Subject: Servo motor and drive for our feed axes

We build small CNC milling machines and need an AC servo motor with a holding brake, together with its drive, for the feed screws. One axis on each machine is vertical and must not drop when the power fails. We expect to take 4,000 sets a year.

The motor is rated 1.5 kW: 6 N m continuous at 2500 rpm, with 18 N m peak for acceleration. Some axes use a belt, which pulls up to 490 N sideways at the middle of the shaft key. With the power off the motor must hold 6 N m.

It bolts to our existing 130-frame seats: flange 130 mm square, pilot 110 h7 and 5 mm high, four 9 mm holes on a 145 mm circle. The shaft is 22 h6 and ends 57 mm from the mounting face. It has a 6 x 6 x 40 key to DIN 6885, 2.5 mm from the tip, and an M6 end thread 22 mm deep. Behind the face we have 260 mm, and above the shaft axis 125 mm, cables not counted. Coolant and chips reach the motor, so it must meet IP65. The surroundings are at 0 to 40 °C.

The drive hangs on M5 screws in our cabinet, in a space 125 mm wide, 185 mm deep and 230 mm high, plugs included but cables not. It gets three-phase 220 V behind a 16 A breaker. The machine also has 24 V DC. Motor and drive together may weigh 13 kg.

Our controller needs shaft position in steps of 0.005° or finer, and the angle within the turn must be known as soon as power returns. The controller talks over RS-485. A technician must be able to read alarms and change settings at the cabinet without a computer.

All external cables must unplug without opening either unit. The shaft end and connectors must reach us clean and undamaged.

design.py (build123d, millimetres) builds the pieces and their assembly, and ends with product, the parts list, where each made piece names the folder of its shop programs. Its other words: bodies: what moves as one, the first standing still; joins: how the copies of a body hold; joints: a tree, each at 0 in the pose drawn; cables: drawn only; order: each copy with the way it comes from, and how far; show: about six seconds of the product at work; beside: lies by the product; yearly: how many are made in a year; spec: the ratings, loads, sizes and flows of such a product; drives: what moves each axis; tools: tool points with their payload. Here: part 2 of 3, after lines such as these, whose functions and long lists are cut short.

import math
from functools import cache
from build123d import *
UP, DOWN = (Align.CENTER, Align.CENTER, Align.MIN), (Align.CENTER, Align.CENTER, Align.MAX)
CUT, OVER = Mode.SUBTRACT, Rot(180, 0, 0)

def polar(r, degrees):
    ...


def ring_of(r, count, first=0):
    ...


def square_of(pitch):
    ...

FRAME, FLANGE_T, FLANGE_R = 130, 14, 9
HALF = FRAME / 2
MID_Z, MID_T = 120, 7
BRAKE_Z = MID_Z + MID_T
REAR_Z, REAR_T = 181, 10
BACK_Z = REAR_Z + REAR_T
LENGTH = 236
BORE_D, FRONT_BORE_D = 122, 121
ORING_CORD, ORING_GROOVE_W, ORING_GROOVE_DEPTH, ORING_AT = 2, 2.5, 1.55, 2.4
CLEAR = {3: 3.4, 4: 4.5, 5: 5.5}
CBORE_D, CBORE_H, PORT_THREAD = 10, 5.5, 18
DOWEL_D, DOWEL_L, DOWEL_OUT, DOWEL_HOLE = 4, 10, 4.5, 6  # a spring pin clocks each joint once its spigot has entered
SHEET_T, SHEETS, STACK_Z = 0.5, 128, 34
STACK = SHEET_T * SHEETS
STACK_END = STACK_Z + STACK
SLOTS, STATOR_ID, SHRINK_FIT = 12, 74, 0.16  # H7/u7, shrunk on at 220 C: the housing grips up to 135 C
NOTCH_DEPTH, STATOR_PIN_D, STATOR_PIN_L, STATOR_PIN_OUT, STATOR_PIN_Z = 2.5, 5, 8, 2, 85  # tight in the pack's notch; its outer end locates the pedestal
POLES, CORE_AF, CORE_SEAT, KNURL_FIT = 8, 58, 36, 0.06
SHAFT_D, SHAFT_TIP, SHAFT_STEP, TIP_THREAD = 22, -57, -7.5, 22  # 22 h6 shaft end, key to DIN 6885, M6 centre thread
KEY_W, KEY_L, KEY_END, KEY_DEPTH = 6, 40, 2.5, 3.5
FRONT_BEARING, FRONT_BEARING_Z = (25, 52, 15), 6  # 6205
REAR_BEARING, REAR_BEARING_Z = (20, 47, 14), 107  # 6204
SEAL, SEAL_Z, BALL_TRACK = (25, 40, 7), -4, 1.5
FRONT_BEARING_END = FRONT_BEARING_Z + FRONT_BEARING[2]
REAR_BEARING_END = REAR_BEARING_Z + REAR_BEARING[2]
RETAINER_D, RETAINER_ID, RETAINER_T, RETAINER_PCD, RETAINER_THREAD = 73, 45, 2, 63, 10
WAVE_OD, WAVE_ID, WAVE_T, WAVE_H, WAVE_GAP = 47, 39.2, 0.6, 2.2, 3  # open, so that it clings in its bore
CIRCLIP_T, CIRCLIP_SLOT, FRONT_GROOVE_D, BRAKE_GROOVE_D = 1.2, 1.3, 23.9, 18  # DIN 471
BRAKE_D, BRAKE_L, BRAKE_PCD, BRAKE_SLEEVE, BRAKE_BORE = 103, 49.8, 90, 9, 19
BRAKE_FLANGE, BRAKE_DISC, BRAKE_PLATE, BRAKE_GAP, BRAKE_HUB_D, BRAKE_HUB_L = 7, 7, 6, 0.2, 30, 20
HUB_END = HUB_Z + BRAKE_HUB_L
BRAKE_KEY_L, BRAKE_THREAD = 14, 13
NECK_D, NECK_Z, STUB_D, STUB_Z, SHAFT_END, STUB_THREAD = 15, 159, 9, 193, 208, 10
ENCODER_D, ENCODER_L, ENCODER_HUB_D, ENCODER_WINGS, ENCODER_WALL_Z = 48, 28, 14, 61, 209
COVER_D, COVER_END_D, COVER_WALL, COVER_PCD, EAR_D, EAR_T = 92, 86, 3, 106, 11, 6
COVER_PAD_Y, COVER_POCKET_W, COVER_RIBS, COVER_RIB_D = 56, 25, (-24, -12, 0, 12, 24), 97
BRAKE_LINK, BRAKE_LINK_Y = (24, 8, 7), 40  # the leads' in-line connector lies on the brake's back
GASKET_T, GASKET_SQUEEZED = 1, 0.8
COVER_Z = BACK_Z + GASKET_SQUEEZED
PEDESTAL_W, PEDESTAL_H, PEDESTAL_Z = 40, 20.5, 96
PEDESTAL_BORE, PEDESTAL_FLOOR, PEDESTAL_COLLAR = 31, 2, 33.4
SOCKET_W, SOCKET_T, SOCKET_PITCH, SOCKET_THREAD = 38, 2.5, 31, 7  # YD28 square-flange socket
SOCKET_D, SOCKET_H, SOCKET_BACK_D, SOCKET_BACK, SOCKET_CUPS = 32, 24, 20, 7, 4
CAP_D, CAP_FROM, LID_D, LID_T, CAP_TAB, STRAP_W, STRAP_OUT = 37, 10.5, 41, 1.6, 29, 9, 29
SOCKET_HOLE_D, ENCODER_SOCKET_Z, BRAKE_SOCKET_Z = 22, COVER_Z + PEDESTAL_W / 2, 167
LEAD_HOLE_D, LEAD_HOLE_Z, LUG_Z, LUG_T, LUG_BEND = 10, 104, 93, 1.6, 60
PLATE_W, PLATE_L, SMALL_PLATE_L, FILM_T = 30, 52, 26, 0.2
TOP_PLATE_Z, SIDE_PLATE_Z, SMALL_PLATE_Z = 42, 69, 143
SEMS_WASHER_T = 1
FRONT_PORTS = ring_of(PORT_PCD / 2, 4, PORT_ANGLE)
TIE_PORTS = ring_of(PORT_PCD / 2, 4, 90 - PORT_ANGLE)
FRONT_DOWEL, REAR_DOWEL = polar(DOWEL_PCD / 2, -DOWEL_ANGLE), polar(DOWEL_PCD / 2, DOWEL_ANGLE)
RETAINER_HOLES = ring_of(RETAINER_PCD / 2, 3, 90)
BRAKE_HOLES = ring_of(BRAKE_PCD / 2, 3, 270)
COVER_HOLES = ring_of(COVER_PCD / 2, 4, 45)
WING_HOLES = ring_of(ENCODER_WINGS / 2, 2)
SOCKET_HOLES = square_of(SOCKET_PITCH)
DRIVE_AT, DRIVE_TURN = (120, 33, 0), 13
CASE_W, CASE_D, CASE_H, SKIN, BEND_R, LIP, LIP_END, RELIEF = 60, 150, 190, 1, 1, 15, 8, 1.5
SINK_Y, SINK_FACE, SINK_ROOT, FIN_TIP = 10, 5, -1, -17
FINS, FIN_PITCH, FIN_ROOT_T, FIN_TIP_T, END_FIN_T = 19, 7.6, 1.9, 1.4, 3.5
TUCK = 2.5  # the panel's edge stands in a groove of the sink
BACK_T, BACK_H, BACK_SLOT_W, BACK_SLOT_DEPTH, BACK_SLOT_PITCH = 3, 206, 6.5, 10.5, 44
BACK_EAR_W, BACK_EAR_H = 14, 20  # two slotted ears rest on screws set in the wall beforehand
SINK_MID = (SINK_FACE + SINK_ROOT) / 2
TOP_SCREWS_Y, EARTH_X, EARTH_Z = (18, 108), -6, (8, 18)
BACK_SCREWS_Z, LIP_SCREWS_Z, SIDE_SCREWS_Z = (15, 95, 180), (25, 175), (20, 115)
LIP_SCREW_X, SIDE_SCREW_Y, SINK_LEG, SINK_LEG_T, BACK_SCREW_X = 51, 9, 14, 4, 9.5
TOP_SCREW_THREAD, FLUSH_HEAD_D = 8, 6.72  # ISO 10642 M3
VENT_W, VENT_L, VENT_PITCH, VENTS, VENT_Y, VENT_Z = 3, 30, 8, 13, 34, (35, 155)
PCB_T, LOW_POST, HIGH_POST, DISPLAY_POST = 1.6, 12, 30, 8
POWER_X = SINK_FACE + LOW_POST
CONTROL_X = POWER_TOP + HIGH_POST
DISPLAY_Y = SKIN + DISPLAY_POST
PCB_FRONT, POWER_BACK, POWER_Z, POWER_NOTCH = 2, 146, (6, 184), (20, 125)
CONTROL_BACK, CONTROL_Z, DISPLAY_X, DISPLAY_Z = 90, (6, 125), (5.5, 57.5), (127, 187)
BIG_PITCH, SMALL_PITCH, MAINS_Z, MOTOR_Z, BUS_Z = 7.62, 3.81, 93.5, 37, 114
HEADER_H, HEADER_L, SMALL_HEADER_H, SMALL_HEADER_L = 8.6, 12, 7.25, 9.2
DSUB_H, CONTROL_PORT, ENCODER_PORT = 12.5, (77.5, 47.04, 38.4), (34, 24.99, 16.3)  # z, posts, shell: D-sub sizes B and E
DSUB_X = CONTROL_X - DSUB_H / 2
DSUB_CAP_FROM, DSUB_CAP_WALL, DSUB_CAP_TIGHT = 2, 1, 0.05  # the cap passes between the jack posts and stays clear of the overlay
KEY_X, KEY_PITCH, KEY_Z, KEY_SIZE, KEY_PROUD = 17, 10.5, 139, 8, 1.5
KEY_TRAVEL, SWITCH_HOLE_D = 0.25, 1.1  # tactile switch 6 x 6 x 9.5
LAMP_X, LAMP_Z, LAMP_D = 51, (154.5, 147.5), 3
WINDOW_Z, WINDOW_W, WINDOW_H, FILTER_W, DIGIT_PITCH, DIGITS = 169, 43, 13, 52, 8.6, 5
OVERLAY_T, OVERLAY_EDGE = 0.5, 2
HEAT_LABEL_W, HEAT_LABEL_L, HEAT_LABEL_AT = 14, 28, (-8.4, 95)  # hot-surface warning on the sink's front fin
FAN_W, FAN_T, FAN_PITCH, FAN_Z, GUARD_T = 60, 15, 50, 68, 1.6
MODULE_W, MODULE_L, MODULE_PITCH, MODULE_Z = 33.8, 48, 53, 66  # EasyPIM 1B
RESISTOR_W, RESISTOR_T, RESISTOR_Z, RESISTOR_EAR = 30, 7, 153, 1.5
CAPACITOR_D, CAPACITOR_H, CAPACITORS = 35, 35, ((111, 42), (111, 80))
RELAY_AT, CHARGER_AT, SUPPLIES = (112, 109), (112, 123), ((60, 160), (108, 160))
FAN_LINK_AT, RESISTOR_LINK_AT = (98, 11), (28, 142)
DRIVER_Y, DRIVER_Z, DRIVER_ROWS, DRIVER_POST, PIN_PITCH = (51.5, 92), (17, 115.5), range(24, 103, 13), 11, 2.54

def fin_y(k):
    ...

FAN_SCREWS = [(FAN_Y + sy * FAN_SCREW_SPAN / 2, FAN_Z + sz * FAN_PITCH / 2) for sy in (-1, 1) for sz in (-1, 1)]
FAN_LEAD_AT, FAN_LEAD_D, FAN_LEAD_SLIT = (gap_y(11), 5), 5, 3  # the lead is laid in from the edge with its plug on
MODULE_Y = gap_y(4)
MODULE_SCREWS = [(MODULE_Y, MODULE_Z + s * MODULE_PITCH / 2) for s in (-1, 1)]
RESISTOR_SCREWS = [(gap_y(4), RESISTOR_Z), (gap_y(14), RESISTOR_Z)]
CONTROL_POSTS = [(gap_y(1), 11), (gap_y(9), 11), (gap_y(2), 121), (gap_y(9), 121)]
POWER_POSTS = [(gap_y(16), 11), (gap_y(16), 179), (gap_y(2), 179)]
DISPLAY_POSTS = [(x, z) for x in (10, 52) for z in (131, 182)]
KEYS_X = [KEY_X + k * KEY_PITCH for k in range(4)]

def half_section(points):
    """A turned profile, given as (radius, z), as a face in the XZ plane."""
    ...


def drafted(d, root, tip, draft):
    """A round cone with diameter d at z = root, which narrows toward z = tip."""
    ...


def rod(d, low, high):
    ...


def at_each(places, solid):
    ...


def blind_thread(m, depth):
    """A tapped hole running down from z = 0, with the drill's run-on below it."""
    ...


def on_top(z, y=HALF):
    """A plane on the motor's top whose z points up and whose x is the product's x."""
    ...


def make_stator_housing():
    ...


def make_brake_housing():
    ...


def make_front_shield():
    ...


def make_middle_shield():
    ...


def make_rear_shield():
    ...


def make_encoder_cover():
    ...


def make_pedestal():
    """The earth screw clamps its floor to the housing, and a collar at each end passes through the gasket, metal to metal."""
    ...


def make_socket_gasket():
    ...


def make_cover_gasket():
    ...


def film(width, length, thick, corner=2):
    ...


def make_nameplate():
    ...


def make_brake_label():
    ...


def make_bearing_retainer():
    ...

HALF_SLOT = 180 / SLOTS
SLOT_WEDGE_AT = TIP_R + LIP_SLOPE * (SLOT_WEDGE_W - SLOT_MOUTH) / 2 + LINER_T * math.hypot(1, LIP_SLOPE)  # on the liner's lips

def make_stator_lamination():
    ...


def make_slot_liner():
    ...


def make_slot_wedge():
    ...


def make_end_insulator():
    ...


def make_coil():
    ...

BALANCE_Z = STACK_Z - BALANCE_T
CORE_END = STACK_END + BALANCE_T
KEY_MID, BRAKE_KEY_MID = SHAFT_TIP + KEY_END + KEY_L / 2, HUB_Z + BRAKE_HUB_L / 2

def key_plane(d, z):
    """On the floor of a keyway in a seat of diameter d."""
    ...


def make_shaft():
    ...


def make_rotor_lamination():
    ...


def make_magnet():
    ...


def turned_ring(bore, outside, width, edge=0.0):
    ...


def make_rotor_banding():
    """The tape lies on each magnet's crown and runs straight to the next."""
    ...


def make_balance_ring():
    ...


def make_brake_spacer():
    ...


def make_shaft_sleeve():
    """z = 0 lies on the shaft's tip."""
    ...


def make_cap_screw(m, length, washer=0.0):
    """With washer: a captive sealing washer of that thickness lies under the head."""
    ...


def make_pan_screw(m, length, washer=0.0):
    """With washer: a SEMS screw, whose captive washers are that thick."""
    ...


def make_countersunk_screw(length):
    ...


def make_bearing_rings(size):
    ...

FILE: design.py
def make_o_ring(bore):
    with BuildPart() as ring:
        Torus((bore + ORING_CORD) / 2, ORING_CORD / 2)
    return ring.part


def make_shaft_seal():
    r, h, w = SEAL[0] / 2, (SEAL[1] - SEAL[0]) / 2, SEAL[2]
    case = [(0.93, 0), (1, 0.1), (1, 0.9), (0.93, 1), (0.76, 1), (0.72, 0.95), (0.72, 0.28)]
    lip = [(0.3, 0.28), (0.25, 0.42), (0.3, 0.56), (0.3, 0.76), (0.36, 0.8), (0.36, 0.88), (0.3, 0.95), (0.23, 0.95), (0, 0.72), (0.205, 0.28), (0.22, 0)]
    with BuildPart() as seal:
        revolve(half_section([(r + a * h, b * w) for a, b in case] + [(r + a * w, b * w) for a, b in lip]))
    return seal.part


def make_wave_washer():
    wave = (WAVE_H - WAVE_T) / 2
    rims = [Edge.make_spline([(*polar(d / 2, a), wave + wave * math.cos(math.radians(3 * a))) for a in range(0, 360, 10)], periodic=True) for d in (WAVE_ID, WAVE_OD)]
    with BuildPart() as washer:
        extrude(Face.make_surface_from_curves(*rims), amount=WAVE_T, dir=(0, 0, 1))
        Box(WAVE_GAP, WAVE_OD, 2 * WAVE_H, align=(Align.CENTER, Align.MIN, Align.CENTER), mode=CUT)
    return washer.part


def make_circlip(groove, back, lug):
    inner = groove / 2
    with BuildPart() as clip:
        with BuildSketch():
            with Locations((0, 0.2 * back)):
                Circle(inner + 0.8 * back)
            with Locations((0, -0.6 * inner)):
                Rectangle(11.6, inner + lug, align=(Align.CENTER, Align.MAX))
            Circle(inner + lug, mode=Mode.INTERSECT)
            Circle(inner, mode=CUT)
            Rectangle(3.6, inner + 2 * lug, align=(Align.CENTER, Align.MAX), mode=CUT)
            with Locations(*[(x, -math.sqrt((inner + lug - 2) ** 2 - x * x)) for x in (-3.8, 3.8)]):
                Circle(1, mode=CUT)
        extrude(amount=CIRCLIP_T)
    return clip.part


def make_spring_pin(d, length):
    with BuildPart() as pin:
        Cylinder(d / 2, length, align=DOWN)
        chamfer(pin.edges().filter_by(GeomType.CIRCLE), 0.1 * d)
        Cylinder(0.3 * d, length, align=DOWN, mode=CUT)
        Box(0.6, d, length, align=(Align.CENTER, Align.MIN, Align.MAX), mode=CUT)
    return pin.part


def make_key(length):
    with BuildPart() as key:
        with BuildSketch():
            SlotOverall(length, KEY_W)
        extrude(amount=KEY_W)
    return key.part


COIL_BODY_Z = BRAKE_FLANGE + BRAKE_DISC + BRAKE_PLATE + BRAKE_GAP


def make_brake_body():
    with BuildPart() as body:
        add(rod(BRAKE_D, COIL_BODY_Z, BRAKE_L))
        chamfer(body.edges().group_by(Axis.Z)[-1], 1)
        add(rod(0.72 * BRAKE_PCD, BRAKE_L - 0.8, BRAKE_L), mode=CUT)
        add(at_each(BRAKE_HOLES, rod(BRAKE_SLEEVE, 0, COIL_BODY_Z + 1)))
        add(rod(BRAKE_D, 0, BRAKE_FLANGE))
        chamfer(body.edges().group_by(Axis.Z)[0], 0.5)
        add([rod(BRAKE_HUB_D + 1, 0, BRAKE_L), *at_each(BRAKE_HOLES, rod(5.3, 0, BRAKE_L))], mode=CUT)
    return body.part


def make_brake_armature():
    low = BRAKE_FLANGE + BRAKE_DISC
    with BuildPart() as plate:
        add(rod(BRAKE_D - 1, low, low + BRAKE_PLATE))
        add([rod(BRAKE_HUB_D + 1, 0, BRAKE_L), *at_each(BRAKE_HOLES, rod(BRAKE_SLEEVE + 0.4, 0, BRAKE_L))], mode=CUT)
    return plate.part


def make_brake_disc():
    with BuildPart() as disc:
        add(rod(BRAKE_PCD - BRAKE_SLEEVE - 2, BRAKE_FLANGE, BRAKE_FLANGE + BRAKE_DISC))
        add(rod(BRAKE_HUB_D, BRAKE_FLANGE, BRAKE_FLANGE + BRAKE_HUB_L))
        add(rod(BRAKE_BORE, 0, BRAKE_L), mode=CUT)
        chamfer(disc.edges().group_by(Axis.Z)[0].sort_by(SortBy.LENGTH)[0], 0.8)
        Box(BRAKE_BORE / 2 + 2.8, KEY_W, BRAKE_L, align=(Align.MAX, Align.CENTER, Align.MIN), mode=CUT)
    return disc.part


def make_encoder_body():
    face, spring = STUB_Z + 1, 0.4
    with BuildPart() as body:
        add(rod(ENCODER_D, face, face + ENCODER_L))
        chamfer(body.edges().group_by(Axis.Z)[-1], 1.5)
        knee, toe = ENCODER_D / 2 + 2, ENCODER_WINGS / 2 + 4
        wing = [(knee - 8, face - spring), (knee, face - spring), (knee, BACK_Z), (toe, BACK_Z), (toe, BACK_Z + spring), (knee + spring, BACK_Z + spring), (knee + spring, face), (knee - 8, face)]
        for turn in (0, 180):
            extrude(half_section(wing).rotate(Axis.Z, turn), 6, both=True)
        add([rod(ENCODER_HUB_D + 0.1, BACK_Z, LENGTH), *at_each(WING_HOLES, rod(CLEAR[3], BACK_Z, face))], mode=CUT)
    return body.part


def make_encoder_hub():
    with BuildPart() as hub:
        add(rod(ENCODER_HUB_D, STUB_Z, ENCODER_WALL_Z + 3))
        add([rod(STUB_D, STUB_Z, ENCODER_WALL_Z), rod(CLEAR[4], STUB_Z, LENGTH)], mode=CUT)
    return hub.part


def make_socket(pins, pin_d):
    """z = 0 is the flange's underside."""
    with BuildPart() as socket:
        with BuildSketch():
            RectangleRounded(SOCKET_W, SOCKET_W, 3)
            with Locations(*SOCKET_HOLES):
                Circle(1.6, mode=CUT)
        extrude(amount=SOCKET_T)
        add([rod(SOCKET_D, 0, SOCKET_H), rod(SOCKET_BACK_D, -SOCKET_BACK, 0)])
        add(rod(SOCKET_D - 6, 8, SOCKET_H), mode=CUT)
        with Locations((0, SOCKET_D / 2 - 3, 8)):
            Box(2.5, 3, SOCKET_H - 9, align=UP)  # key for the plug
        add(at_each(pins, rod(pin_d, -SOCKET_BACK - SOCKET_CUPS, SOCKET_H - 5)))
    return socket.part


POWER_PIN_R = 6.5
POWER_PINS, ENCODER_PINS = ring_of(POWER_PIN_R, 4, 45), [(0, 0), *ring_of(7, 6)]


def make_socket_cap():
    top = SOCKET_H + LID_T
    with BuildPart() as cap:
        add([rod(CAP_D, CAP_FROM, SOCKET_H), rod(LID_D, SOCKET_H, top)])
        with BuildSketch(Plane.XY.offset(SOCKET_H)), Locations((-CAP_TAB, 0)):
            SlotOverall(14, STRAP_W + 1, align=(Align.MIN, Align.CENTER))
        extrude(amount=LID_T)
        with BuildSketch(Plane.XZ):
            with BuildLine():
                start, foot = LID_D / 2 - 2, SOCKET_W / 2 + 0.2
                Polyline((start + 1, top), (start - 1, top), (start - 1, SOCKET_H), (start + 1, SOCKET_H))
                ThreePointArc((start + 1, SOCKET_H), (STRAP_OUT - LID_T, top / 2), (foot, LID_T))
                Line((foot, LID_T), (foot, 0))
                ThreePointArc((foot, 0), (STRAP_OUT, top / 2), (start + 1, top))
            make_face()
        extrude(amount=STRAP_W / 2, both=True)
        add([rod(SOCKET_D - 0.7, CAP_FROM, SOCKET_H), rod(SOCKET_D - 3, top - 0.4, top)], mode=CUT)
    return cap.part


def make_brake_socket():
    with BuildPart() as socket:
        with BuildSketch():
            RegularPolygon(7.5, 6, major_radius=False)
        extrude(amount=3)
        add([rod(12, -6, 0), rod(13, 3, 14)])
        add(rod(10, 6, 14), mode=CUT)
        add(at_each(ring_of(2.5, 2), rod(1.6, -9, -6)))
    return socket.part


def make_brake_plug():
    with BuildPart() as plug:
        revolve(half_section([(0, 6), (5, 6), (5, 14), (6.5, 14), (6.5, 7), (7.5, 7), (8, 7.5), (8, 17), (7, 18), (7, 19), (7.7, 19.5), (7.7, 26), (6.5, 27), (6.5, 31), (5, 31), (5, 37), (3.2, 37), (3.2, 28), (0, 28)]))
        with PolarLocations(8.2, 18), Locations((0, 0, 8.5)):
            Cylinder(0.6, 7.5, align=UP, mode=CUT)  # fluted coupling ring
        with Locations((-5.6, 0, 31.5), (5.6, 0, 31.5)):
            Box(3.6, 4.5, 5, align=UP)  # cable clamp
            with Locations(Location((0, 0, 2.5), (90, 0, 0))):
                Cylinder(1.5, 7)
    return plug.part


def make_grommet(hole, length, slit=0.0):
    """z = 0 lies under its flange. With a slit, it opens to go round a lead."""
    with BuildPart() as grommet:
        add([rod(1.04 * hole, -length, 0), rod(hole + 1.6, 0, 0.8)])
        add(rod(hole - 1.6, -length, 0.8), mode=CUT)
        if slit:
            Box(slit, hole, 2 * length, align=(Align.CENTER, Align.MIN, Align.CENTER), mode=CUT)
    return grommet.part


def make_earth_lug():
    with BuildPart() as lug:
        with BuildSketch():
            with Locations((2, 0)):
                SlotOverall(12, 8)
            Circle(2.15, mode=CUT)
        extrude(amount=LUG_T)
        with Locations(Location((7, 0, LUG_T + 0.2), (0, 90 - LUG_BEND, 0))):  # the barrel is bent up
            Cylinder(2.1, 7, align=UP)
    return lug.part


# ---------------------------------------------------------------- drive case
def on_sink(x):
    """A plane parallel to the sink's face, drawn in (y, z)."""
    return Plane.YZ.offset(x)


def on_panel(y):
    """A plane parallel to the front panel, drawn in (x, z); it faces the viewer."""
    return Plane.XZ.offset(-y)


def sink_outline(face=SINK_FACE):
    """The extrusion's section."""
    points = [(face, SINK_Y), (face, CASE_D - SINK_LEG_T - 1), (face + 1, CASE_D - SINK_LEG_T), (SINK_LEG, CASE_D - SINK_LEG_T), (SINK_LEG, CASE_D),
              (FIN_TIP, CASE_D), (FIN_TIP, CASE_D - 2), (SINK_ROOT - 0.6, CASE_D - 2.4), (SINK_ROOT, CASE_D - 3)]
    for k in range(FINS - 2, 0, -1):
        flank = [(SINK_ROOT, FIN_ROOT_T / 2 + 0.6), (SINK_ROOT - 0.6, FIN_ROOT_T / 2), (FIN_TIP + 0.4, FIN_TIP_T / 2), (FIN_TIP, FIN_TIP_T / 2 - 0.4)]
        points += [(x, fin_y(k) + t) for x, t in flank] + [(x, fin_y(k) - t) for x, t in flank[::-1]]
    back = SINK_Y + END_FIN_T
    points += [(SINK_ROOT, back + 0.6), (SINK_ROOT - 0.6, back), (FIN_TIP + 0.5, back), (FIN_TIP, back - 0.5), (FIN_TIP, SINK_Y + 0.5), (FIN_TIP + 0.5, SINK_Y)]
    return points + [(-0.2, SINK_Y), (-0.2, SINK_Y + TUCK), (SKIN + 0.3, SINK_Y + TUCK), (SKIN + 0.3, SINK_Y)]


SINK_HOLES = [(3, CONTROL_POSTS + POWER_POSTS + FAN_SCREWS), (4, MODULE_SCREWS + RESISTOR_SCREWS), (FAN_LEAD_D, [FAN_LEAD_AT])]


def make_heat_sink():
    with BuildPart() as sink:
        with BuildSketch(Plane.XY.offset(SKIN)):
            Polygon(*sink_outline(), align=None)
        extrude(amount=CASE_H - 2 * SKIN, dir=(0, 0, 1))
        for d, places in SINK_HOLES:
            with Locations(on_sink(SINK_FACE)), Locations(*places):
                Cylinder(d / 2, SINK_FACE - SINK_ROOT + 0.6, align=DOWN, mode=CUT)
        with Locations(on_sink(SINK_FACE)), Locations(FAN_LEAD_AT):
            Box(FAN_LEAD_SLIT, FAN_LEAD_AT[1], SINK_FACE - SINK_ROOT + 0.6, align=(Align.CENTER, Align.MAX, Align.MAX), mode=CUT)
        add(at_each([(SINK_MID, y, CASE_H - SKIN) for y in TOP_SCREWS_Y], blind_thread(3, TOP_SCREW_THREAD)), mode=CUT)
        with Locations(on_panel(SINK_Y)), Locations(*[(EARTH_X, z) for z in EARTH_Z]):
            Cylinder(2, END_FIN_T, align=DOWN, mode=CUT)
        with Locations(on_panel(CASE_D)), Locations(*[(BACK_SCREW_X, z) for z in BACK_SCREWS_Z]):
            Cylinder(1.5, SINK_LEG_T, align=UP, mode=CUT)
    return sink.part


def folded(outside, inside):
    """The section of a bent sheet between two open polylines."""
    rims = [FilletPolyline(*line, radius=r, mode=Mode.PRIVATE).edges() for line, r in ((outside, BEND_R + SKIN), (inside, BEND_R))]
    return Face(Wire([*rims[0], *rims[1], Edge.make_line(outside[0], inside[0]), Edge.make_line(outside[-1], inside[-1])]))


BEND = BEND_R + SKIN
CLINCH_D = 4.2
VENT_PLACES = [(VENT_Y + k * VENT_PITCH, z) for k in range(VENTS) for z in VENT_Z]


def make_drive_cover():
    wall, top, root = CASE_W - SKIN, CASE_H - SKIN, CASE_D - BEND - RELIEF
    channel = folded([(SINK_ROOT, 0, 0), (CASE_W, 0, 0), (CASE_W, 0, CASE_H), (SINK_ROOT, 0, CASE_H)], [(SINK_ROOT, 0, SKIN), (wall, 0, SKIN), (wall, 0, top), (SINK_ROOT, 0, top)])
    lip = folded([(CASE_W, root, LIP_END), (CASE_W, CASE_D, LIP_END), (CASE_W - LIP, CASE_D, LIP_END)], [(wall, root, LIP_END), (wall, CASE_D - SKIN, LIP_END), (CASE_W - LIP, CASE_D - SKIN, LIP_END)])
    with BuildPart() as cover:
        extrude(channel, CASE_D, dir=(0, 1, 0))
        with BuildSketch(on_sink(wall)):
            with Locations((CASE_D, CASE_H / 2)):
                Rectangle(2 * (CASE_D - root), CASE_H - 2 * (LIP_END - RELIEF))
            with Locations(*VENT_PLACES):
                SlotOverall(VENT_L, VENT_W, rotation=90)
            with Locations(*[(SIDE_SCREW_Y, z) for z in SIDE_SCREWS_Z]):
                Circle(CLEAR[3] / 2)
        extrude(amount=SKIN, mode=CUT)
        extrude(lip, CASE_H - 2 * LIP_END, dir=(0, 0, 1))
        with Locations(on_panel(CASE_D)), Locations(*[(LIP_SCREW_X, z) for z in LIP_SCREWS_Z]):
            Cylinder(CLINCH_D / 2, SKIN, align=UP, mode=CUT)
        add(at_each([(SINK_MID, y) for y in TOP_SCREWS_Y], rod(CLEAR[3], top, CASE_H)), mode=CUT)
    return cover.part


def header_length(ways):
    return (ways + 1) * BIG_PITCH + 5.5


def small_header_length():
    return 3 * SMALL_PITCH + 1.4


PANEL_PLAY = 0.3
PANEL_RIGHT, PANEL_LOW, PANEL_LEFT_END = CASE_W - SKIN, SKIN + PANEL_PLAY, SINK_Y + TUCK - 0.3
HEADER_X, SMALL_HEADER_X = POWER_X - HEADER_H / 2, CONTROL_X - SMALL_HEADER_H / 2
JACK_POSTS = [(DSUB_X, z + s * posts / 2) for z, posts, _ in (CONTROL_PORT, ENCODER_PORT) for s in (-1, 1)]
# Openings of the front: (x, z, width, height, corner radius)
TERMINAL_OPENINGS = [(HEADER_X, MAINS_Z, HEADER_H + 0.6, header_length(6) + 0.6, 0.5), (HEADER_X, MOTOR_Z, HEADER_H + 0.6, header_length(4) + 0.6, 0.5),
                     (SMALL_HEADER_X, BUS_Z, SMALL_HEADER_H + 0.6, small_header_length() + 0.6, 0.5)]
DSUB_CUTOUT_W, DSUB_CUTOUT_OVER = 11.4, 4.2  # rear-mounting cut-outs to IEC 60807-3, 11.4 x 20.5 and 11.4 x 42.6: the plug's shell passes
DSUB_OPENINGS = [(DSUB_X, z, *size) for z, posts, shell in (CONTROL_PORT, ENCODER_PORT) for size in ((DSUB_CUTOUT_W, shell + DSUB_CUTOUT_OVER, 3), (3.2, posts + 3.2, 1.5))]
KEY_OPENINGS = [(x, KEY_Z, KEY_SIZE + 0.8, KEY_SIZE + 0.8, 1.2) for x in KEYS_X]
PANEL_OPENINGS = TERMINAL_OPENINGS + KEY_OPENINGS + DSUB_OPENINGS + [(CASE_W / 2, WINDOW_Z, WINDOW_W, WINDOW_H - 2, 1)]
PANEL_HOLES = [(LAMP_D + 0.3, [(LAMP_X, z) for z in LAMP_Z]), (CLINCH_D, DISPLAY_POSTS)]
OVERLAY_OPENINGS = TERMINAL_OPENINGS + KEY_OPENINGS + [(DSUB_X, z, DSUB_CUTOUT_W + 0.2, posts + 6.4, 2) for z, posts, _ in (CONTROL_PORT, ENCODER_PORT)] + [(CASE_W / 2 + 0.5, WINDOW_Z, FILTER_W + 0.2, WINDOW_H + 0.2, 0.6)]


def make_front_panel():
    middle, high = CASE_W / 2, CASE_H - 2 * PANEL_LOW
    left = folded([(0, PANEL_LEFT_END, PANEL_LOW), (0, 0, PANEL_LOW), (PANEL_RIGHT - BEND, 0, PANEL_LOW)], [(SKIN, PANEL_LEFT_END, PANEL_LOW), (SKIN, SKIN, PANEL_LOW), (PANEL_RIGHT - BEND, SKIN, PANEL_LOW)])
    right = folded([(middle, 0, LIP_END), (PANEL_RIGHT, 0, LIP_END), (PANEL_RIGHT, LIP, LIP_END)], [(middle, SKIN, LIP_END), (PANEL_RIGHT - SKIN, SKIN, LIP_END), (PANEL_RIGHT - SKIN, LIP, LIP_END)])
    with BuildPart() as panel:
        extrude(left, high, dir=(0, 0, 1))
        extrude(right, CASE_H - 2 * LIP_END, dir=(0, 0, 1))
        with BuildSketch(on_panel(SKIN)):
            for x, z, w, h, r in PANEL_OPENINGS:
                with Locations((x, z)):
                    RectangleRounded(w, h, r)
            for d, places in PANEL_HOLES:
                with Locations(*places):
                    Circle(d / 2)
        extrude(amount=SKIN, mode=CUT)
        with Locations(on_sink(PANEL_RIGHT)), Locations(*[(SIDE_SCREW_Y, z) for z in SIDE_SCREWS_Z]):
            Cylinder(CLINCH_D / 2, SKIN, align=DOWN, mode=CUT)
    return panel.part


@cache
def overlay_outline():
    with BuildSketch() as overlay:
        with Locations((OVERLAY_EDGE, 0.5)):
            RectangleRounded(CASE_W - OVERLAY_EDGE - 0.5, CASE_H - 1, 1, align=Align.MIN)
        for x, z, w, h, r in OVERLAY_OPENINGS:
            with Locations((x, z)):
                RectangleRounded(w, h, r, mode=CUT)
        with Locations(*[(LAMP_X, z) for z in LAMP_Z]):
            Circle(LAMP_D / 2 + 0.15, mode=CUT)
    return overlay.sketch.face()


def make_overlay():
    with BuildPart() as overlay:
        extrude(overlay_outline(), OVERLAY_T, dir=(0, 0, 1))
    return overlay.part


def make_display_filter():
    return film(FILTER_W, WINDOW_H, OVERLAY_T, 0.5)


BARRIER_W, BARRIER_H = 28, 180


def make_insulating_sheet():
    return film(BARRIER_W, BARRIER_H, OVERLAY_T)


def make_heat_label():
    return film(HEAT_LABEL_W, HEAT_LABEL_L, FILM_T, 1)


BACK_HOLES = [(BACK_SCREW_X, z) for z in BACK_SCREWS_Z] + [(LIP_SCREW_X, z) for z in LIP_SCREWS_Z]


@cache
def mounting_plate_outline():
    left, right = FIN_TIP - BACK_EAR_W, CASE_W + BACK_EAR_W
    with BuildSketch() as plate:
        Polygon((left, 0), (right, 0), (right, BACK_EAR_H), (CASE_W, BACK_EAR_H), (CASE_W, BACK_H), (0, BACK_H), (0, BACK_EAR_H), (left, BACK_EAR_H), align=None)
        with Locations(*[((CASE_W + s * BACK_SLOT_PITCH) / 2, BACK_H) for s in (-1, 1)], (left + BACK_EAR_W / 2, 0), (right - BACK_EAR_W / 2, 0)):
            SlotOverall(2 * BACK_SLOT_DEPTH, BACK_SLOT_W, rotation=90, mode=CUT)
        fillet([v for v in plate.vertices() if round(v.Y) in (0, BACK_EAR_H, BACK_H)], 1.5)
    return plate.sketch.face()


def make_mounting_plate():
    """z = 0 lies against the wall."""
    with BuildPart() as plate:
        extrude(mounting_plate_outline(), BACK_T, dir=(0, 0, 1))
        with Locations(*[Location((x, z, 0), (180, 0, 0)) for x, z in BACK_HOLES]):
            CounterSinkHole(CLEAR[3] / 2, FLUSH_HEAD_D / 2, BACK_T, 90)
    return plate.part


KEY_FLANGE_T, KEY_FLANGE_H, KEY_PLAY = 1, 10.5, 0.5  # the flange stands clear of the panel, so that no tolerance holds a key down
KEY_FOOT = -KEY_PLAY - KEY_FLANGE_T


def key_hollow():
    """Grips the switch's plunger."""
    return drafted(TACT_SWITCH_BUTTON - 0.02, KEY_FOOT, TACT_SWITCH_H - DISPLAY_POST, 0.7)


def make_key_cap():
    """z = 0 lies on the panel's back, the cap points up."""
    with BuildPart() as key:
        with BuildSketch(Plane.XY.offset(KEY_FOOT)):
            RectangleRounded(KEY_SIZE + 1, KEY_FLANGE_H, 1)
        extrude(amount=KEY_FLANGE_T, taper=1)
        with BuildSketch(Plane.XY.offset(-KEY_PLAY)):
            RectangleRounded(KEY_SIZE, KEY_SIZE, 1)
        extrude(amount=KEY_PLAY + SKIN + KEY_PROUD, taper=1)
        fillet(key.edges().group_by(Axis.Z)[-1], 0.4)
        add(key_hollow(), mode=CUT)
    return key.part


# ---------------------------------------------------------------- boards
POWER_OUTLINE = [(PCB_FRONT, POWER_Z[0]), (POWER_BACK, POWER_Z[0]), (POWER_BACK, POWER_Z[1]), (POWER_NOTCH[0], POWER_Z[1]), POWER_NOTCH, (PCB_FRONT, POWER_NOTCH[1])]
POWER_HOLES = [(3.2, CONTROL_POSTS + POWER_POSTS), (9, MODULE_SCREWS)]
SUPPLY_PINS = [(19.25, -1.5), (19.25, 9.25), (-19.25, 9.25), (-19.25, 1.25)]  # Mean Well IRM-05 and IRM-10
PART_HOLES = [(6, [(MODULE_Y, MODULE_Z - 9.6)]), (2.3, [(MODULE_Y + a * 14, MODULE_Z + b * 21.25) for a in (-1, 1) for b in (-1, 1)]),  # the module's filling hole and guides
              (2, [(y + s * 5, z) for y, z in CAPACITORS for s in (-1, 1)]), (1.7, [(RESISTOR_LINK_AT[0], RESISTOR_LINK_AT[1] + s * 3.96) for s in (-1, 1)]),  # thick pins
              (1.5, [(y + s * a, z + s * b) for (y, z), s in zip(SUPPLIES, (1, -1)) for a, b in SUPPLY_PINS])]
CONTROL_OUTLINE = [(-CONTROL_BACK, CONTROL_Z[0]), (-PCB_FRONT, CONTROL_Z[0]), (-PCB_FRONT, CONTROL_Z[1]), (-CONTROL_BACK, CONTROL_Z[1])]
CONTROL_HOLES = [(3.2, [(-y, z) for y, z in CONTROL_POSTS])]
DSUB_ROW = SKIN + 11.3
DSUB_LOCKS = [(3.2, [(-DSUB_ROW, z) for _, z in JACK_POSTS])]  # the D-sub sockets' board locks
DISPLAY_OUTLINE = [(DISPLAY_X[0], DISPLAY_Z[0]), (DISPLAY_X[1], DISPLAY_Z[0]), (DISPLAY_X[1], DISPLAY_Z[1]), (DISPLAY_X[0], DISPLAY_Z[1])]
DRIVER_OUTLINE = [(DRIVER_Y[0], DRIVER_Z[0]), (DRIVER_Y[1], DRIVER_Z[0]), (DRIVER_Y[1], DRIVER_Z[1]), (DRIVER_Y[0], DRIVER_Z[1])]
DISPLAY_HOLES = [(3.2, DISPLAY_POSTS)]
PCB_CORNER = 1


def board_face(outline):
    with BuildSketch() as face:
        Polygon(*outline, align=None)
        fillet(face.vertices(), PCB_CORNER)
    return face.sketch.face()


def bare_board(outline, holes):
    with BuildPart() as board:
        extrude(board_face(outline), PCB_T, dir=(0, 0, 1))
        for d, places in holes:
            add(at_each(places, rod(d, 0, PCB_T)), mode=CUT)
    return board.part


def make_power_board():
    return bare_board(POWER_OUTLINE, POWER_HOLES + PART_HOLES)


def make_driver_board():
    return bare_board(DRIVER_OUTLINE, [])


def make_control_board():
    return bare_board(CONTROL_OUTLINE, CONTROL_HOLES + DSUB_LOCKS)


def make_display_board():
    legs = [(x + a * TACT_SWITCH_PX / 2, KEY_Z + b * TACT_SWITCH_PY / 2) for x in KEYS_X for a in (-1, 1) for b in (-1, 1)]
    return bare_board(DISPLAY_OUTLINE, [*DISPLAY_HOLES, (SWITCH_HOLE_D, legs)])


# ---------------------------------------------------------------- bought parts of the drive
def make_case(length, width, height, corner=0.8):
    """A potted or cased part that stands on a board."""
    with BuildPart() as case:
        with BuildSketch():
            RectangleRounded(length, width, corner)
        extrude(amount=height)
    return case.part


def make_capacitor():
    with BuildPart() as can:
        Cylinder(CAPACITOR_D / 2, CAPACITOR_H, align=UP)
        fillet(can.edges().group_by(Axis.Z)[-1], 1.5)
        add(rod(CAPACITOR_D - 8, CAPACITOR_H - 0.4, CAPACITOR_H), mode=CUT)
    return can.part


def make_power_module():
    with BuildPart() as module:
        with BuildSketch():
            RectangleRounded(MODULE_W, MODULE_L - 4, 2)
        extrude(amount=LOW_POST)
        with BuildSketch():
            RectangleRounded(16, MODULE_PITCH + 9.8, 2)
            with Locations((0, MODULE_PITCH / 2), (0, -MODULE_PITCH / 2)):
                Circle(2.15, mode=CUT)
        extrude(amount=1)  # clamping ears
    return module.part


def make_braking_resistor():
    span = RESISTOR_SCREWS[1][0] - RESISTOR_SCREWS[0][0]
    with BuildPart() as resistor:
        Box(span - 12, RESISTOR_W, RESISTOR_T, align=UP)
        chamfer(resistor.edges().group_by(Axis.Z)[-1].filter_by(Axis.X), 1.5)
        Box(span + 10, RESISTOR_W, RESISTOR_EAR, align=UP)
        add(at_each(ring_of(span / 2, 2), rod(CLEAR[4], 0, RESISTOR_EAR)), mode=CUT)
    return resistor.part


def ways_at(ways, pitch):
    return [(0, (k - (ways - 1) / 2) * pitch) for k in range(ways)]


def flange_screws(ways):
    return [(0, s * (ways + 1) * BIG_PITCH / 2) for s in (-1, 1)]


HEADER_MOUTH = 8


def make_header(ways):
    """7.62 pluggable header with screw flanges; z = 0 is its mouth."""
    with BuildPart() as header:
        Box(HEADER_H, header_length(ways), HEADER_L, align=DOWN)
        Box(HEADER_H - 2, ways * BIG_PITCH, HEADER_MOUTH, align=DOWN, mode=CUT)
        with Locations((0.5 - HEADER_H / 2, 0)), Locations(*ways_at(ways, BIG_PITCH)):  # a scallop keys each way
            Cylinder(BIG_PITCH / 2.4, HEADER_MOUTH, align=(Align.MIN, Align.CENTER, Align.MAX), mode=CUT)
        add(at_each(flange_screws(ways), rod(2.5, -5, 0)), mode=CUT)
        with Locations((0, 0, -HEADER_MOUTH)), Locations(*ways_at(ways, BIG_PITCH)):
            Box(1, 1, HEADER_MOUTH - 1, align=UP)
    return header.part


def plug_body(ways, pitch, header_h, mouth, high, length, nose):
    """A screw terminal plug: its tongue, its clamps' screws on the -x side and its wire entries in front."""
    long, side = ways * pitch, header_h / 2
    with BuildPart() as plug:
        with Locations((side, 0, 0)):
            Box(high, long, length, align=(Align.MAX, Align.CENTER, Align.MIN))
            Box(0.62 * high, long, length + nose, align=(Align.MAX, Align.CENTER, Align.MIN))
        Box(header_h - 2.1, long - 0.1, mouth - 0.5, align=DOWN)
        with Locations(*ways_at(ways, pitch)):
            Box(1, 1, mouth, align=DOWN, mode=CUT)
            with Locations((side - 0.31 * high, 0, length + nose)):
                Box(0.34 * high, 0.62 * pitch, 0.6 * length, align=DOWN, mode=CUT)
            with Locations(Location((side - high, 0, length / 2), (0, -90, 0))):
                Cylinder(min(0.36 * pitch, 2.1), 1.5, align=DOWN, mode=CUT)
                Box(0.45 * pitch, 0.08 * pitch, 2.2, align=DOWN, mode=CUT)
    return plug.part


def make_plug(ways):
    high, length = 15, 9
    with BuildPart() as plug:
        add(plug_body(ways, BIG_PITCH, HEADER_H, HEADER_MOUTH, high, length, 2.5))
        with Locations(*ways_at(ways, BIG_PITCH)), Locations(Location((HEADER_H / 2 - high, 0, length - 1.2), (0, -90, 0))):
            Cylinder(0.6, 3, align=DOWN, mode=CUT)  # a hole for a test probe beside each screw
        ear = (header_length(ways) - ways * BIG_PITCH) / 2
        with Locations(*[(0, s * (header_length(ways) - ear) / 2) for s in (-1, 1)]):
            Box(HEADER_H, ear, 8, align=UP)
        with Locations((0, 0, 8)), Locations(*flange_screws(ways)):
            Cylinder(2, 1.5, align=DOWN, mode=CUT)
            Box(3.4, 0.6, 2.2, align=DOWN, mode=CUT)
    return plug.part


def make_bus_header():
    with BuildPart() as header:
        Box(SMALL_HEADER_H, small_header_length(), SMALL_HEADER_L, align=DOWN)
        Box(SMALL_HEADER_H - 2, 3 * SMALL_PITCH, 6.5, align=DOWN, mode=CUT)
        with Locations((0, 0, -6.5)), Locations(*ways_at(3, SMALL_PITCH)):
            Box(1, 1, 5.5, align=UP)
    return header.part


def make_bus_plug():
    return plug_body(3, SMALL_PITCH, SMALL_HEADER_H, 6.5, 11, 8.5, 2)


def make_dsub(posts, shell, rows):
    """High-density D-sub socket, right-angled; z = 0 is its flange's face."""
    with BuildPart() as socket:
        Box(DSUB_H, posts + 6, 1, align=DOWN)
        with Locations((0, 0, -1)):
            Box(DSUB_H, posts + 6, 13, align=DOWN)
        with BuildSketch() as d_shape:
            Trapezoid(shell, 7.9, 80, rotation=90)
            fillet(d_shape.vertices(), 2)
        extrude(amount=6)
        with BuildSketch(Plane.XY.offset(6)):
            offset(d_shape.sketch, -0.6)
        extrude(amount=-0.3, mode=CUT)
        with Locations(*[((k - 1) * 1.98, y + 0.57 * (-1) ** k, 6) for k, count in enumerate(rows) for _, y in ways_at(count, 2.29)]):
            Box(1.1, 1.1, 3, align=DOWN, mode=CUT)
        add(at_each([(0, posts / 2), (0, -posts / 2)], rod(3, -6, 0)), mode=CUT)
    return socket.part


def make_dsub_cap(shell):
    """Push-on dust cap; z = 0 is the face of the socket's flange."""
    with BuildSketch() as d_shape:
        Trapezoid(shell, 7.9, 80, rotation=90)
        fillet(d_shape.vertices(), 2)
    with BuildPart() as cap:
        with BuildSketch(Plane.XY.offset(DSUB_CAP_FROM)):
            offset(d_shape.sketch, DSUB_CAP_WALL)
        extrude(amount=6 + DSUB_CAP_WALL - DSUB_CAP_FROM)
        with BuildSketch(Plane.XY.offset(DSUB_CAP_FROM)):
            offset(d_shape.sketch, -DSUB_CAP_TIGHT)
        extrude(amount=6 - DSUB_CAP_FROM, mode=CUT)
    return cap.part


def make_standoff(length, across=5.5, stud=6, depth=6):
    with BuildPart() as post:
        with BuildSketch():
            RegularPolygon(across / 2, 6, major_radius=False, rotation=30)
        extrude(amount=length)
        add([rod(2.35, -0.75, 0), rod(3, -stud, -0.75)])
        add(rod(3, length - depth, length), mode=CUT)
    return post.part


def make_clinch_nut():
    with BuildPart() as nut:
        add([rod(6.3, 0, 1.5), rod(CLINCH_D, -0.9, 0)])
        add(rod(3, -1, 2), mode=CUT)
    return nut.part


def make_clinch_standoff():
    return turned_ring(3, CLINCH_D, SKIN + DISPLAY_POST)


TACT_SWITCH_W = 6  # body, both ways
TACT_SWITCH_H = 9.5  # height of the button's top over the board
TACT_SWITCH_HB = 3.5  # height of the body over the board
TACT_SWITCH_BUTTON = 3.5  # button diameter
TACT_SWITCH_RIM = 9.5  # height of the button's round part; below H if a square head for a cap stands on it
TACT_SWITCH_SQ = 0.0  # side of the square head, 0 if none
TACT_SWITCH_PX = 6.5  # terminals apart along x, middle of hole or pad
TACT_SWITCH_PY = 4.5  # terminals apart along y
TACT_SWITCH_LEG = 0.7  # terminal width
TACT_SWITCH_PIN = 3.5  # terminal length below the board's top, 0 for surface mount
TACT_SWITCH_SPAN = 7  # width over the terminals


def make_tact_switch_body():
    side, pin = TACT_SWITCH_W / 2, TACT_SWITCH_PX / 2
    leg = [(side - 0.3, 1), (side - 0.3, 1.3), (side + 0.7, 1.3), (side + 0.7, 0.3), (TACT_SWITCH_SPAN / 2, 0.3), (TACT_SWITCH_SPAN / 2, 0), (side + 0.4, 0), (side + 0.4, 1)]
    if TACT_SWITCH_PIN:  # kinked, so that it holds in the board until it is soldered
        leg = [(side - 0.3, 1), (side - 0.3, 1.3), (pin + 0.15, 1.3), (pin + 0.15, 0), (TACT_SWITCH_SPAN / 2, -1), (pin + 0.15, -2), (pin + 0.1, -TACT_SWITCH_PIN),
               (pin - 0.1, -TACT_SWITCH_PIN), (pin - 0.15, -2), (TACT_SWITCH_SPAN / 2 - 0.3, -1), (pin - 0.15, 0), (pin - 0.15, 1)]
    with BuildPart() as body:
        with Locations((0, 0, (TACT_SWITCH_HB - 0.4) / 2)):
            Box(TACT_SWITCH_W, TACT_SWITCH_W, TACT_SWITCH_HB - 0.4)
        with Locations((0, 0, TACT_SWITCH_HB - 0.2)):
            Box(TACT_SWITCH_W - 0.3, TACT_SWITCH_W - 0.3, 0.4)  # the steel cover
        with Locations(*[(s * 0.38 * TACT_SWITCH_W, t * 0.38 * TACT_SWITCH_W, TACT_SWITCH_HB + 0.1) for s in (-1, 1) for t in (-1, 1)]):
            Cylinder(0.07 * TACT_SWITCH_W, 0.2)  # the pegs that rivet it on
        with Locations((0, 0, TACT_SWITCH_HB)):
            Cylinder(TACT_SWITCH_BUTTON / 2 + 0.1, 2.6, mode=Mode.SUBTRACT)
        for y in (-TACT_SWITCH_PY / 2, TACT_SWITCH_PY / 2):
            with BuildSketch(Plane.XZ.offset(y)):
                with BuildLine():
                    Polyline(*leg, close=True)
                make_face()
                mirror(about=Plane.YZ)
            extrude(amount=TACT_SWITCH_LEG / 2, both=True)
    return body.part


def make_tact_switch_button():
    with BuildPart() as button:
        with Locations((0, 0, TACT_SWITCH_HB - 0.8)):
            Cylinder(TACT_SWITCH_BUTTON / 2, TACT_SWITCH_RIM - TACT_SWITCH_HB + 0.8, align=(Align.CENTER, Align.CENTER, Align.MIN))
        chamfer(button.faces().sort_by(Axis.Z)[-1].edges(), 0.15)
        if TACT_SWITCH_SQ:
            with Locations((0, 0, (TACT_SWITCH_RIM + TACT_SWITCH_H) / 2)):
                Box(TACT_SWITCH_SQ, TACT_SWITCH_SQ, TACT_SWITCH_H - TACT_SWITCH_RIM)  # a cap presses onto it
    return button.part


def make_lamp():
    with BuildPart() as lamp:
        add([rod(4, 0, DISPLAY_POST - 2.5), rod(LAMP_D, 0, DISPLAY_Y + OVERLAY_T + 0.3)])
        fillet(lamp.edges().group_by(Axis.Z)[-1], 1.2)
    return lamp.part


LINK_WAYS, LINK_SOCKET_H = 10, 8.5
LINK_PINS = [((k - (LINK_WAYS - 1) / 2) * PIN_PITCH, s * PIN_PITCH / 2) for k in range(LINK_WAYS) for s in (-1, 1)]

def make_link_header():
    shoulder = HIGH_POST - LINK_SOCKET_H - 0.5
    with BuildPart() as header:
        with Locations((0, 0, 0), (0, 0, shoulder - 2.5)):
            Box(LINK_WAYS * PIN_PITCH, 2 * PIN_PITCH, 2.5, align=UP)
        with Locations(*LINK_PINS):
            Box(0.64, 0.64, shoulder + 6, align=UP)
    return header.part


def make_stacking_header(across, along):
    with BuildPart() as header:
        with Locations((0, 0, 0), (0, 0, DRIVER_POST - 2.5)):
            Box(across * PIN_PITCH, along * PIN_PITCH, 2.5, align=UP)
        with GridLocations(PIN_PITCH, PIN_PITCH, across, along):
            Box(0.64, 0.64, DRIVER_POST, align=UP)
    return header.part


def make_link_socket():
    with BuildPart() as socket:
        Box(LINK_WAYS * PIN_PITCH, 2 * PIN_PITCH, LINK_SOCKET_H, align=UP)
        with Locations((0, 0, LINK_SOCKET_H)), Locations(*LINK_PINS):
            Box(0.7, 0.7, 6.5, align=DOWN, mode=CUT)
    return socket.part


FAN_BORE, FAN_HUB, FAN_ARM = 57, 29, 2.4


def make_fan_frame():
    with BuildPart() as frame:
        with BuildSketch():
            RectangleRounded(FAN_W, FAN_W, 4.2)
            Circle(FAN_BORE / 2, mode=CUT)
            with Locations(*square_of(FAN_PITCH)):
                Circle(2.15, mode=CUT)
        extrude(amount=FAN_T)
        add(rod(FAN_HUB, 0, FAN_ARM))
        with PolarLocations(FAN_HUB / 2 - 1, 3, 270):
            Box((FAN_BORE - FAN_HUB) / 2 + 1.5, 3.8, FAN_ARM, align=(Align.MIN, Align.CENTER, Align.MIN))
    return frame.part


def make_fan_rotor():
    low, high, tip = FAN_ARM + 0.4, FAN_T - 0.5, FAN_BORE / 2 - 0.8
    with BuildPart() as blade:
        with Locations(Location((FAN_HUB / 2 - 2, 0, (low + high) / 2), (40, 0, 0))):
            Box(FAN_BORE / 2, 15, 0.9, align=(Align.MIN, Align.CENTER, Align.CENTER))
        add(rod(2 * tip, low, high), mode=Mode.INTERSECT)
    with BuildPart() as rotor:
        add(rod(FAN_HUB, low, high))
        fillet(rotor.edges().group_by(Axis.Z)[-1], 1)
        with PolarLocations(0, 7):
            add(blade.part)
    return rotor.part


def make_fan_guard():
    with BuildPart() as guard:
        with BuildSketch():
            for d in (56, 42, 28, 14):
                Circle(d / 2)
                Circle(d / 2 - GUARD_T, mode=CUT)
            for turn in (45, 135):
                Rectangle(FAN_PITCH * math.sqrt(2), GUARD_T, rotation=turn)
            with Locations(*square_of(FAN_PITCH)):
                Circle(4)
                Circle(2.3, mode=CUT)
        extrude(amount=GUARD_T)
    return guard.part


# ---------------------------------------------------------------- places
MOTOR = Location(Plane((0, 0, HALF), x_dir=(-1, 0, 0), z_dir=(0, 1, 0)))
DRIVE = Location(DRIVE_AT, (0, 0, DRIVE_TURN))
PEDESTAL_Y = HALF + GASKET_SQUEEZED
FLOOR_Y = PEDESTAL_Y + PEDESTAL_FLOOR
POWER_SOCKET_Y = PEDESTAL_Y + PEDESTAL_H + GASKET_SQUEEZED
ENCODER_SOCKET_Y = COVER_PAD_Y + GASKET_SQUEEZED
SINK_IN = (GASKET_T - GASKET_SQUEEZED) / 2
SOCKET_SEATS = [(PEDESTAL_Z, POWER_SOCKET_Y), (ENCODER_SOCKET_Z, ENCODER_SOCKET_Y)]
GUARD_X = FIN_TIP - FAN_T


def motor_at(z, place=(0, 0), turn=0):
    return MOTOR * Location((*place, z), (0, 0, turn))


def top_at(z, y=HALF, place=(0, 0)):
    return MOTOR * Location(on_top(z, y)) * Pos(*place)


def sink_at(x, place=(0, 0)):
    return DRIVE * Location(on_sink(x)) * Pos(*place)


def panel_at(y, place=(0, 0)):
    return DRIVE * Location(on_panel(y)) * Pos(*place)


def in_motor(*point):
    return list((MOTOR * Pos(*point)).position)


def in_drive(*point):
    return list((DRIVE * Pos(*point)).position)


def drive_way(*way):
    return list(Vector(*way).rotate(Axis.Z, DRIVE_TURN))


if __name__ == "__main__":
    stator_sheet, rotor_sheet, liner, insulator, coil, magnet = make_stator_lamination(), make_rotor_lamination(), make_slot_liner(), make_end_insulator(), make_coil(), make_magnet()
    wedge, dowel = make_slot_wedge(), make_spring_pin(DOWEL_D, DOWEL_L)
    front_inner, front_outer = make_bearing_rings(FRONT_BEARING)
    rear_inner, rear_outer = make_bearing_rings(REAR_BEARING)
    balance, o_ring, gasket, cap, nameplate, key_cap = make_balance_ring(), make_o_ring(BORE_D - 4), make_socket_gasket(), make_socket_cap(), make_nameplate(), make_key_cap()
    front_screw, tie_bolt, brake_screw, cover_screw = make_cap_screw(5, 20), make_cap_screw(5, 80), make_cap_screw(5, 60), make_cap_screw(4, 13, SEMS_WASHER_T)
    pan_3x6, pan_4x6, pan_4x10, flush_screw = make_pan_screw(3, 6), make_pan_screw(4, 6), make_pan_screw(4, 10), make_countersunk_screw(8)
    sems_3x10, sems_3x30, sems_3x40, sems_4x6 = (make_pan_screw(m, n, SEMS_WASHER_T) for m, n in ((3, 9), (3, 29), (3, 39), (4, 5)))
    low_post, high_post, jack_post = make_standoff(LOW_POST), make_standoff(HIGH_POST), make_standoff(5, 4.8, 5, 4)
    clinch_nut, clinch_post, switch, lamp, capacitor = make_clinch_nut(), make_clinch_standoff(), make_tact_switch_body(), make_lamp(), make_capacitor()
    supply, ribbon_socket, plunger, gate_header = make_case(45.7, 25.4, 21.5), make_case(21.9, 4.5, 8, 0.3), make_tact_switch_button(), make_stacking_header(1, 2)
    assembly = Compound(children=[
        MOTOR * make_front_shield(),  # Front shield-1
        MOTOR * make_stator_housing(),  # Stator housing-1
        MOTOR * make_middle_shield(),  # Middle shield-1
        MOTOR * make_brake_housing(),  # Brake housing-1
        MOTOR * make_rear_shield(),  # Rear shield-1
        MOTOR * make_encoder_cover(),  # Encoder cover-1
        motor_at(BACK_Z - SINK_IN) * make_cover_gasket(),  # Cover gasket-1
        motor_at(FLANGE_T + ORING_AT) * make_o_ring(FRONT_BORE_D - 4),  # Front O-ring-1
        *[motor_at(z) * o_ring for z in (MID_Z - ORING_AT, BRAKE_Z + ORING_AT, REAR_Z - ORING_AT)],  # O-ring
        *[place * dowel for place in (motor_at(FLANGE_T + DOWEL_OUT, FRONT_DOWEL), motor_at(REAR_Z - DOWEL_OUT, REAR_DOWEL) * OVER)],  # End dowel
        motor_at(BRAKE_Z + DOWEL_OUT, REAR_DOWEL) * make_spring_pin(DOWEL_D, MID_T + 2 * DOWEL_OUT),  # Middle dowel-1
        *[motor_at(CBORE_H, p) * OVER * front_screw for p in FRONT_PORTS],  # Front screw
        *[motor_at(BACK_Z - CBORE_H, p) * tie_bolt for p in TIE_PORTS],  # Tie bolt
        *[motor_at(COVER_Z + EAR_T, p) * cover_screw for p in COVER_HOLES],  # Cover screw
        *[motor_at(STACK_Z + k * SHEET_T) * stator_sheet for k in range(SHEETS)],  # Stator lamination
        *[motor_at(STACK_Z, turn=HALF_SLOT * (2 * k + 1)) * liner for k in range(SLOTS)],  # Slot liner
        *[motor_at(STACK_Z + STACK / 2, turn=HALF_SLOT * (2 * k + 1)) * Location(Plane.YZ.offset(SLOT_WEDGE_AT)) * wedge for k in range(SLOTS)],  # Slot wedge
        *[place * insulator for place in (motor_at(STACK_Z) * OVER, motor_at(STACK_END))],  # End insulator
        *[motor_at(STACK_Z + STACK / 2, turn=HALF_SLOT * 2 * k) * coil for k in range(SLOTS)],  # Coil
        MOTOR * make_shaft(),  # Shaft-1
        *[motor_at(STACK_Z + k * SHEET_T) * rotor_sheet for k in range(SHEETS)],  # Rotor lamination
        *[place * balance for place in (motor_at(BALANCE_Z), motor_at(CORE_END) * OVER)],  # Balance ring
        *[motor_at(STACK_Z, turn=360 / POLES * k) * magnet for k in range(POLES)],  # Magnet
        motor_at(STACK_Z) * make_rotor_banding(),  # Rotor banding-1
        MOTOR * Location(key_plane(SHAFT_D, KEY_MID)) * make_key(KEY_L),  # Shaft key-1
        motor_at(SHAFT_TIP) * make_shaft_sleeve(),  # Shaft sleeve-1
        motor_at(SEAL_Z) * make_shaft_seal(),  # Shaft seal-1
        motor_at(FRONT_BEARING_Z) * front_inner,  # Front bearing inner ring-1
        motor_at(FRONT_BEARING_Z) * front_outer,  # Front bearing outer ring-1
        motor_at(FRONT_BEARING_Z - CIRCLIP_T) * make_circlip(FRONT_GROOVE_D, 3, 4.4),  # Bearing circlip-1
        motor_at(FRONT_BEARING_END) * make_bearing_retainer(),  # Bearing retainer-1
        *[motor_at(FRONT_BEARING_END + RETAINER_T, p) * pan_4x10 for p in RETAINER_HOLES],  # Retainer screw
        motor_at(REAR_BEARING_Z) * rear_inner,  # Rear bearing inner ring-1
        motor_at(REAR_BEARING_Z) * rear_outer,  # Rear bearing outer ring-1
        motor_at(REAR_BEARING_END) * make_wave_washer(),  # Wave washer-1
        motor_at(REAR_BEARING_END) * make_brake_spacer(),  # Brake spacer-1
        MOTOR * Location(key_plane(BRAKE_BORE, BRAKE_KEY_MID)) * make_key(BRAKE_KEY_L),  # Brake key-1
        motor_at(BRAKE_Z) * make_brake_body(),  # Brake body-1
        motor_at(BRAKE_Z) * make_brake_armature(),  # Brake armature-1
        motor_at(BRAKE_Z) * make_brake_disc(),  # Brake disc-1
        motor_at(HUB_END) * make_circlip(BRAKE_GROOVE_D, 2.5, 3.9),  # Brake circlip-1
        *[motor_at(BRAKE_Z + BRAKE_L, p) * brake_screw for p in BRAKE_HOLES],  # Brake screw
        motor_at(BRAKE_Z + BRAKE_L, (0, BRAKE_LINK_Y)) * make_case(*BRAKE_LINK),  # Brake connector-1
        MOTOR * make_encoder_body(),  # Encoder body-1
        MOTOR * make_encoder_hub(),  # Encoder hub-1
        motor_at(ENCODER_WALL_Z + 3) * make_cap_screw(4, 12),  # Encoder screw-1
        *[motor_at(BACK_Z + 0.4, p) * pan_3x6 for p in WING_HOLES],  # Wing screw
        top_at(STATOR_PIN_Z, HALF + STATOR_PIN_OUT) * make_spring_pin(STATOR_PIN_D, STATOR_PIN_L),  # Stator pin-1
        top_at(LUG_Z, FLOOR_Y) * Rot(0, 0, 180) * make_earth_lug(),  # Earth lug-1
        top_at(LUG_Z, FLOOR_Y + LUG_T) * pan_4x10,  # Lug screw-1
        top_at(LEAD_HOLE_Z, FLOOR_Y) * make_grommet(LEAD_HOLE_D, 7),  # Lead grommet-1
        top_at(PEDESTAL_Z, PEDESTAL_Y) * make_pedestal(),  # Pedestal-1
        *[top_at(z, y - GASKET_T + SINK_IN) * gasket for z, y in [(PEDESTAL_Z, PEDESTAL_Y), *SOCKET_SEATS]],  # Socket gasket
        top_at(*SOCKET_SEATS[0]) * make_socket(POWER_PINS, 2.5),  # Power socket-1
        top_at(*SOCKET_SEATS[1]) * make_socket(ENCODER_PINS, 1.5),  # Encoder socket-1
        *[top_at(*seat) * cap for seat in SOCKET_SEATS],  # Socket cap
        *[top_at(PEDESTAL_Z, POWER_SOCKET_Y + SOCKET_T, p) * sems_3x30 for p in SOCKET_HOLES],  # Pedestal screw
        *[top_at(ENCODER_SOCKET_Z, ENCODER_SOCKET_Y + SOCKET_T, p) * sems_3x10 for p in SOCKET_HOLES],  # Socket screw
        top_at(BRAKE_SOCKET_Z, HALF - SINK_IN) * turned_ring(12, 15, GASKET_T),  # Brake socket seal-1
        top_at(BRAKE_SOCKET_Z, PEDESTAL_Y) * make_brake_socket(),  # Brake socket-1
        top_at(BRAKE_SOCKET_Z, PEDESTAL_Y) * make_brake_plug(),  # Brake plug-1
        *[place * nameplate for place in (top_at(TOP_PLATE_Z), MOTOR * Rot(0, 0, -90) * Location(on_top(SIDE_PLATE_Z)))],  # Nameplate
        top_at(SMALL_PLATE_Z) * make_brake_label(),  # Brake label-1
        DRIVE * make_heat_sink(),  # Heat sink-1
        DRIVE * make_drive_cover(),  # Drive cover-1
        DRIVE * make_front_panel(),  # Front panel-1
        panel_at(CASE_D + BACK_T) * make_mounting_plate(),  # Mounting plate-1
        panel_at(CASE_D, (SINK_LEG + 1 + BARRIER_W / 2, CASE_H / 2)) * make_insulating_sheet(),  # Insulating sheet-1
        panel_at(0) * make_overlay(),  # Overlay-1
        panel_at(0, (CASE_W / 2 + 0.5, WINDOW_Z)) * make_display_filter(),  # Display filter-1
        *[panel_at(SKIN, (x, KEY_Z)) * key_cap for x in KEYS_X[:3]],  # Arrow key
        panel_at(SKIN, (KEYS_X[3], KEY_Z)) * key_cap,  # Enter key-1
        *[panel_at(CASE_D + BACK_T, p) * OVER * flush_screw for p in BACK_HOLES],  # Plate screw
        *[DRIVE * Pos(SINK_MID, y, CASE_H) * pan_3x6 for y in TOP_SCREWS_Y],  # Case screw
        *[sink_at(CASE_W, (SIDE_SCREW_Y, z)) * pan_3x6 for z in SIDE_SCREWS_Z],  # Case screw
        *[panel_at(CASE_D - SKIN, (LIP_SCREW_X, z)) * clinch_nut for z in LIP_SCREWS_Z],  # Clinch nut
        *[sink_at(PANEL_RIGHT - SKIN, (SIDE_SCREW_Y, z)) * OVER * clinch_nut for z in SIDE_SCREWS_Z],  # Clinch nut
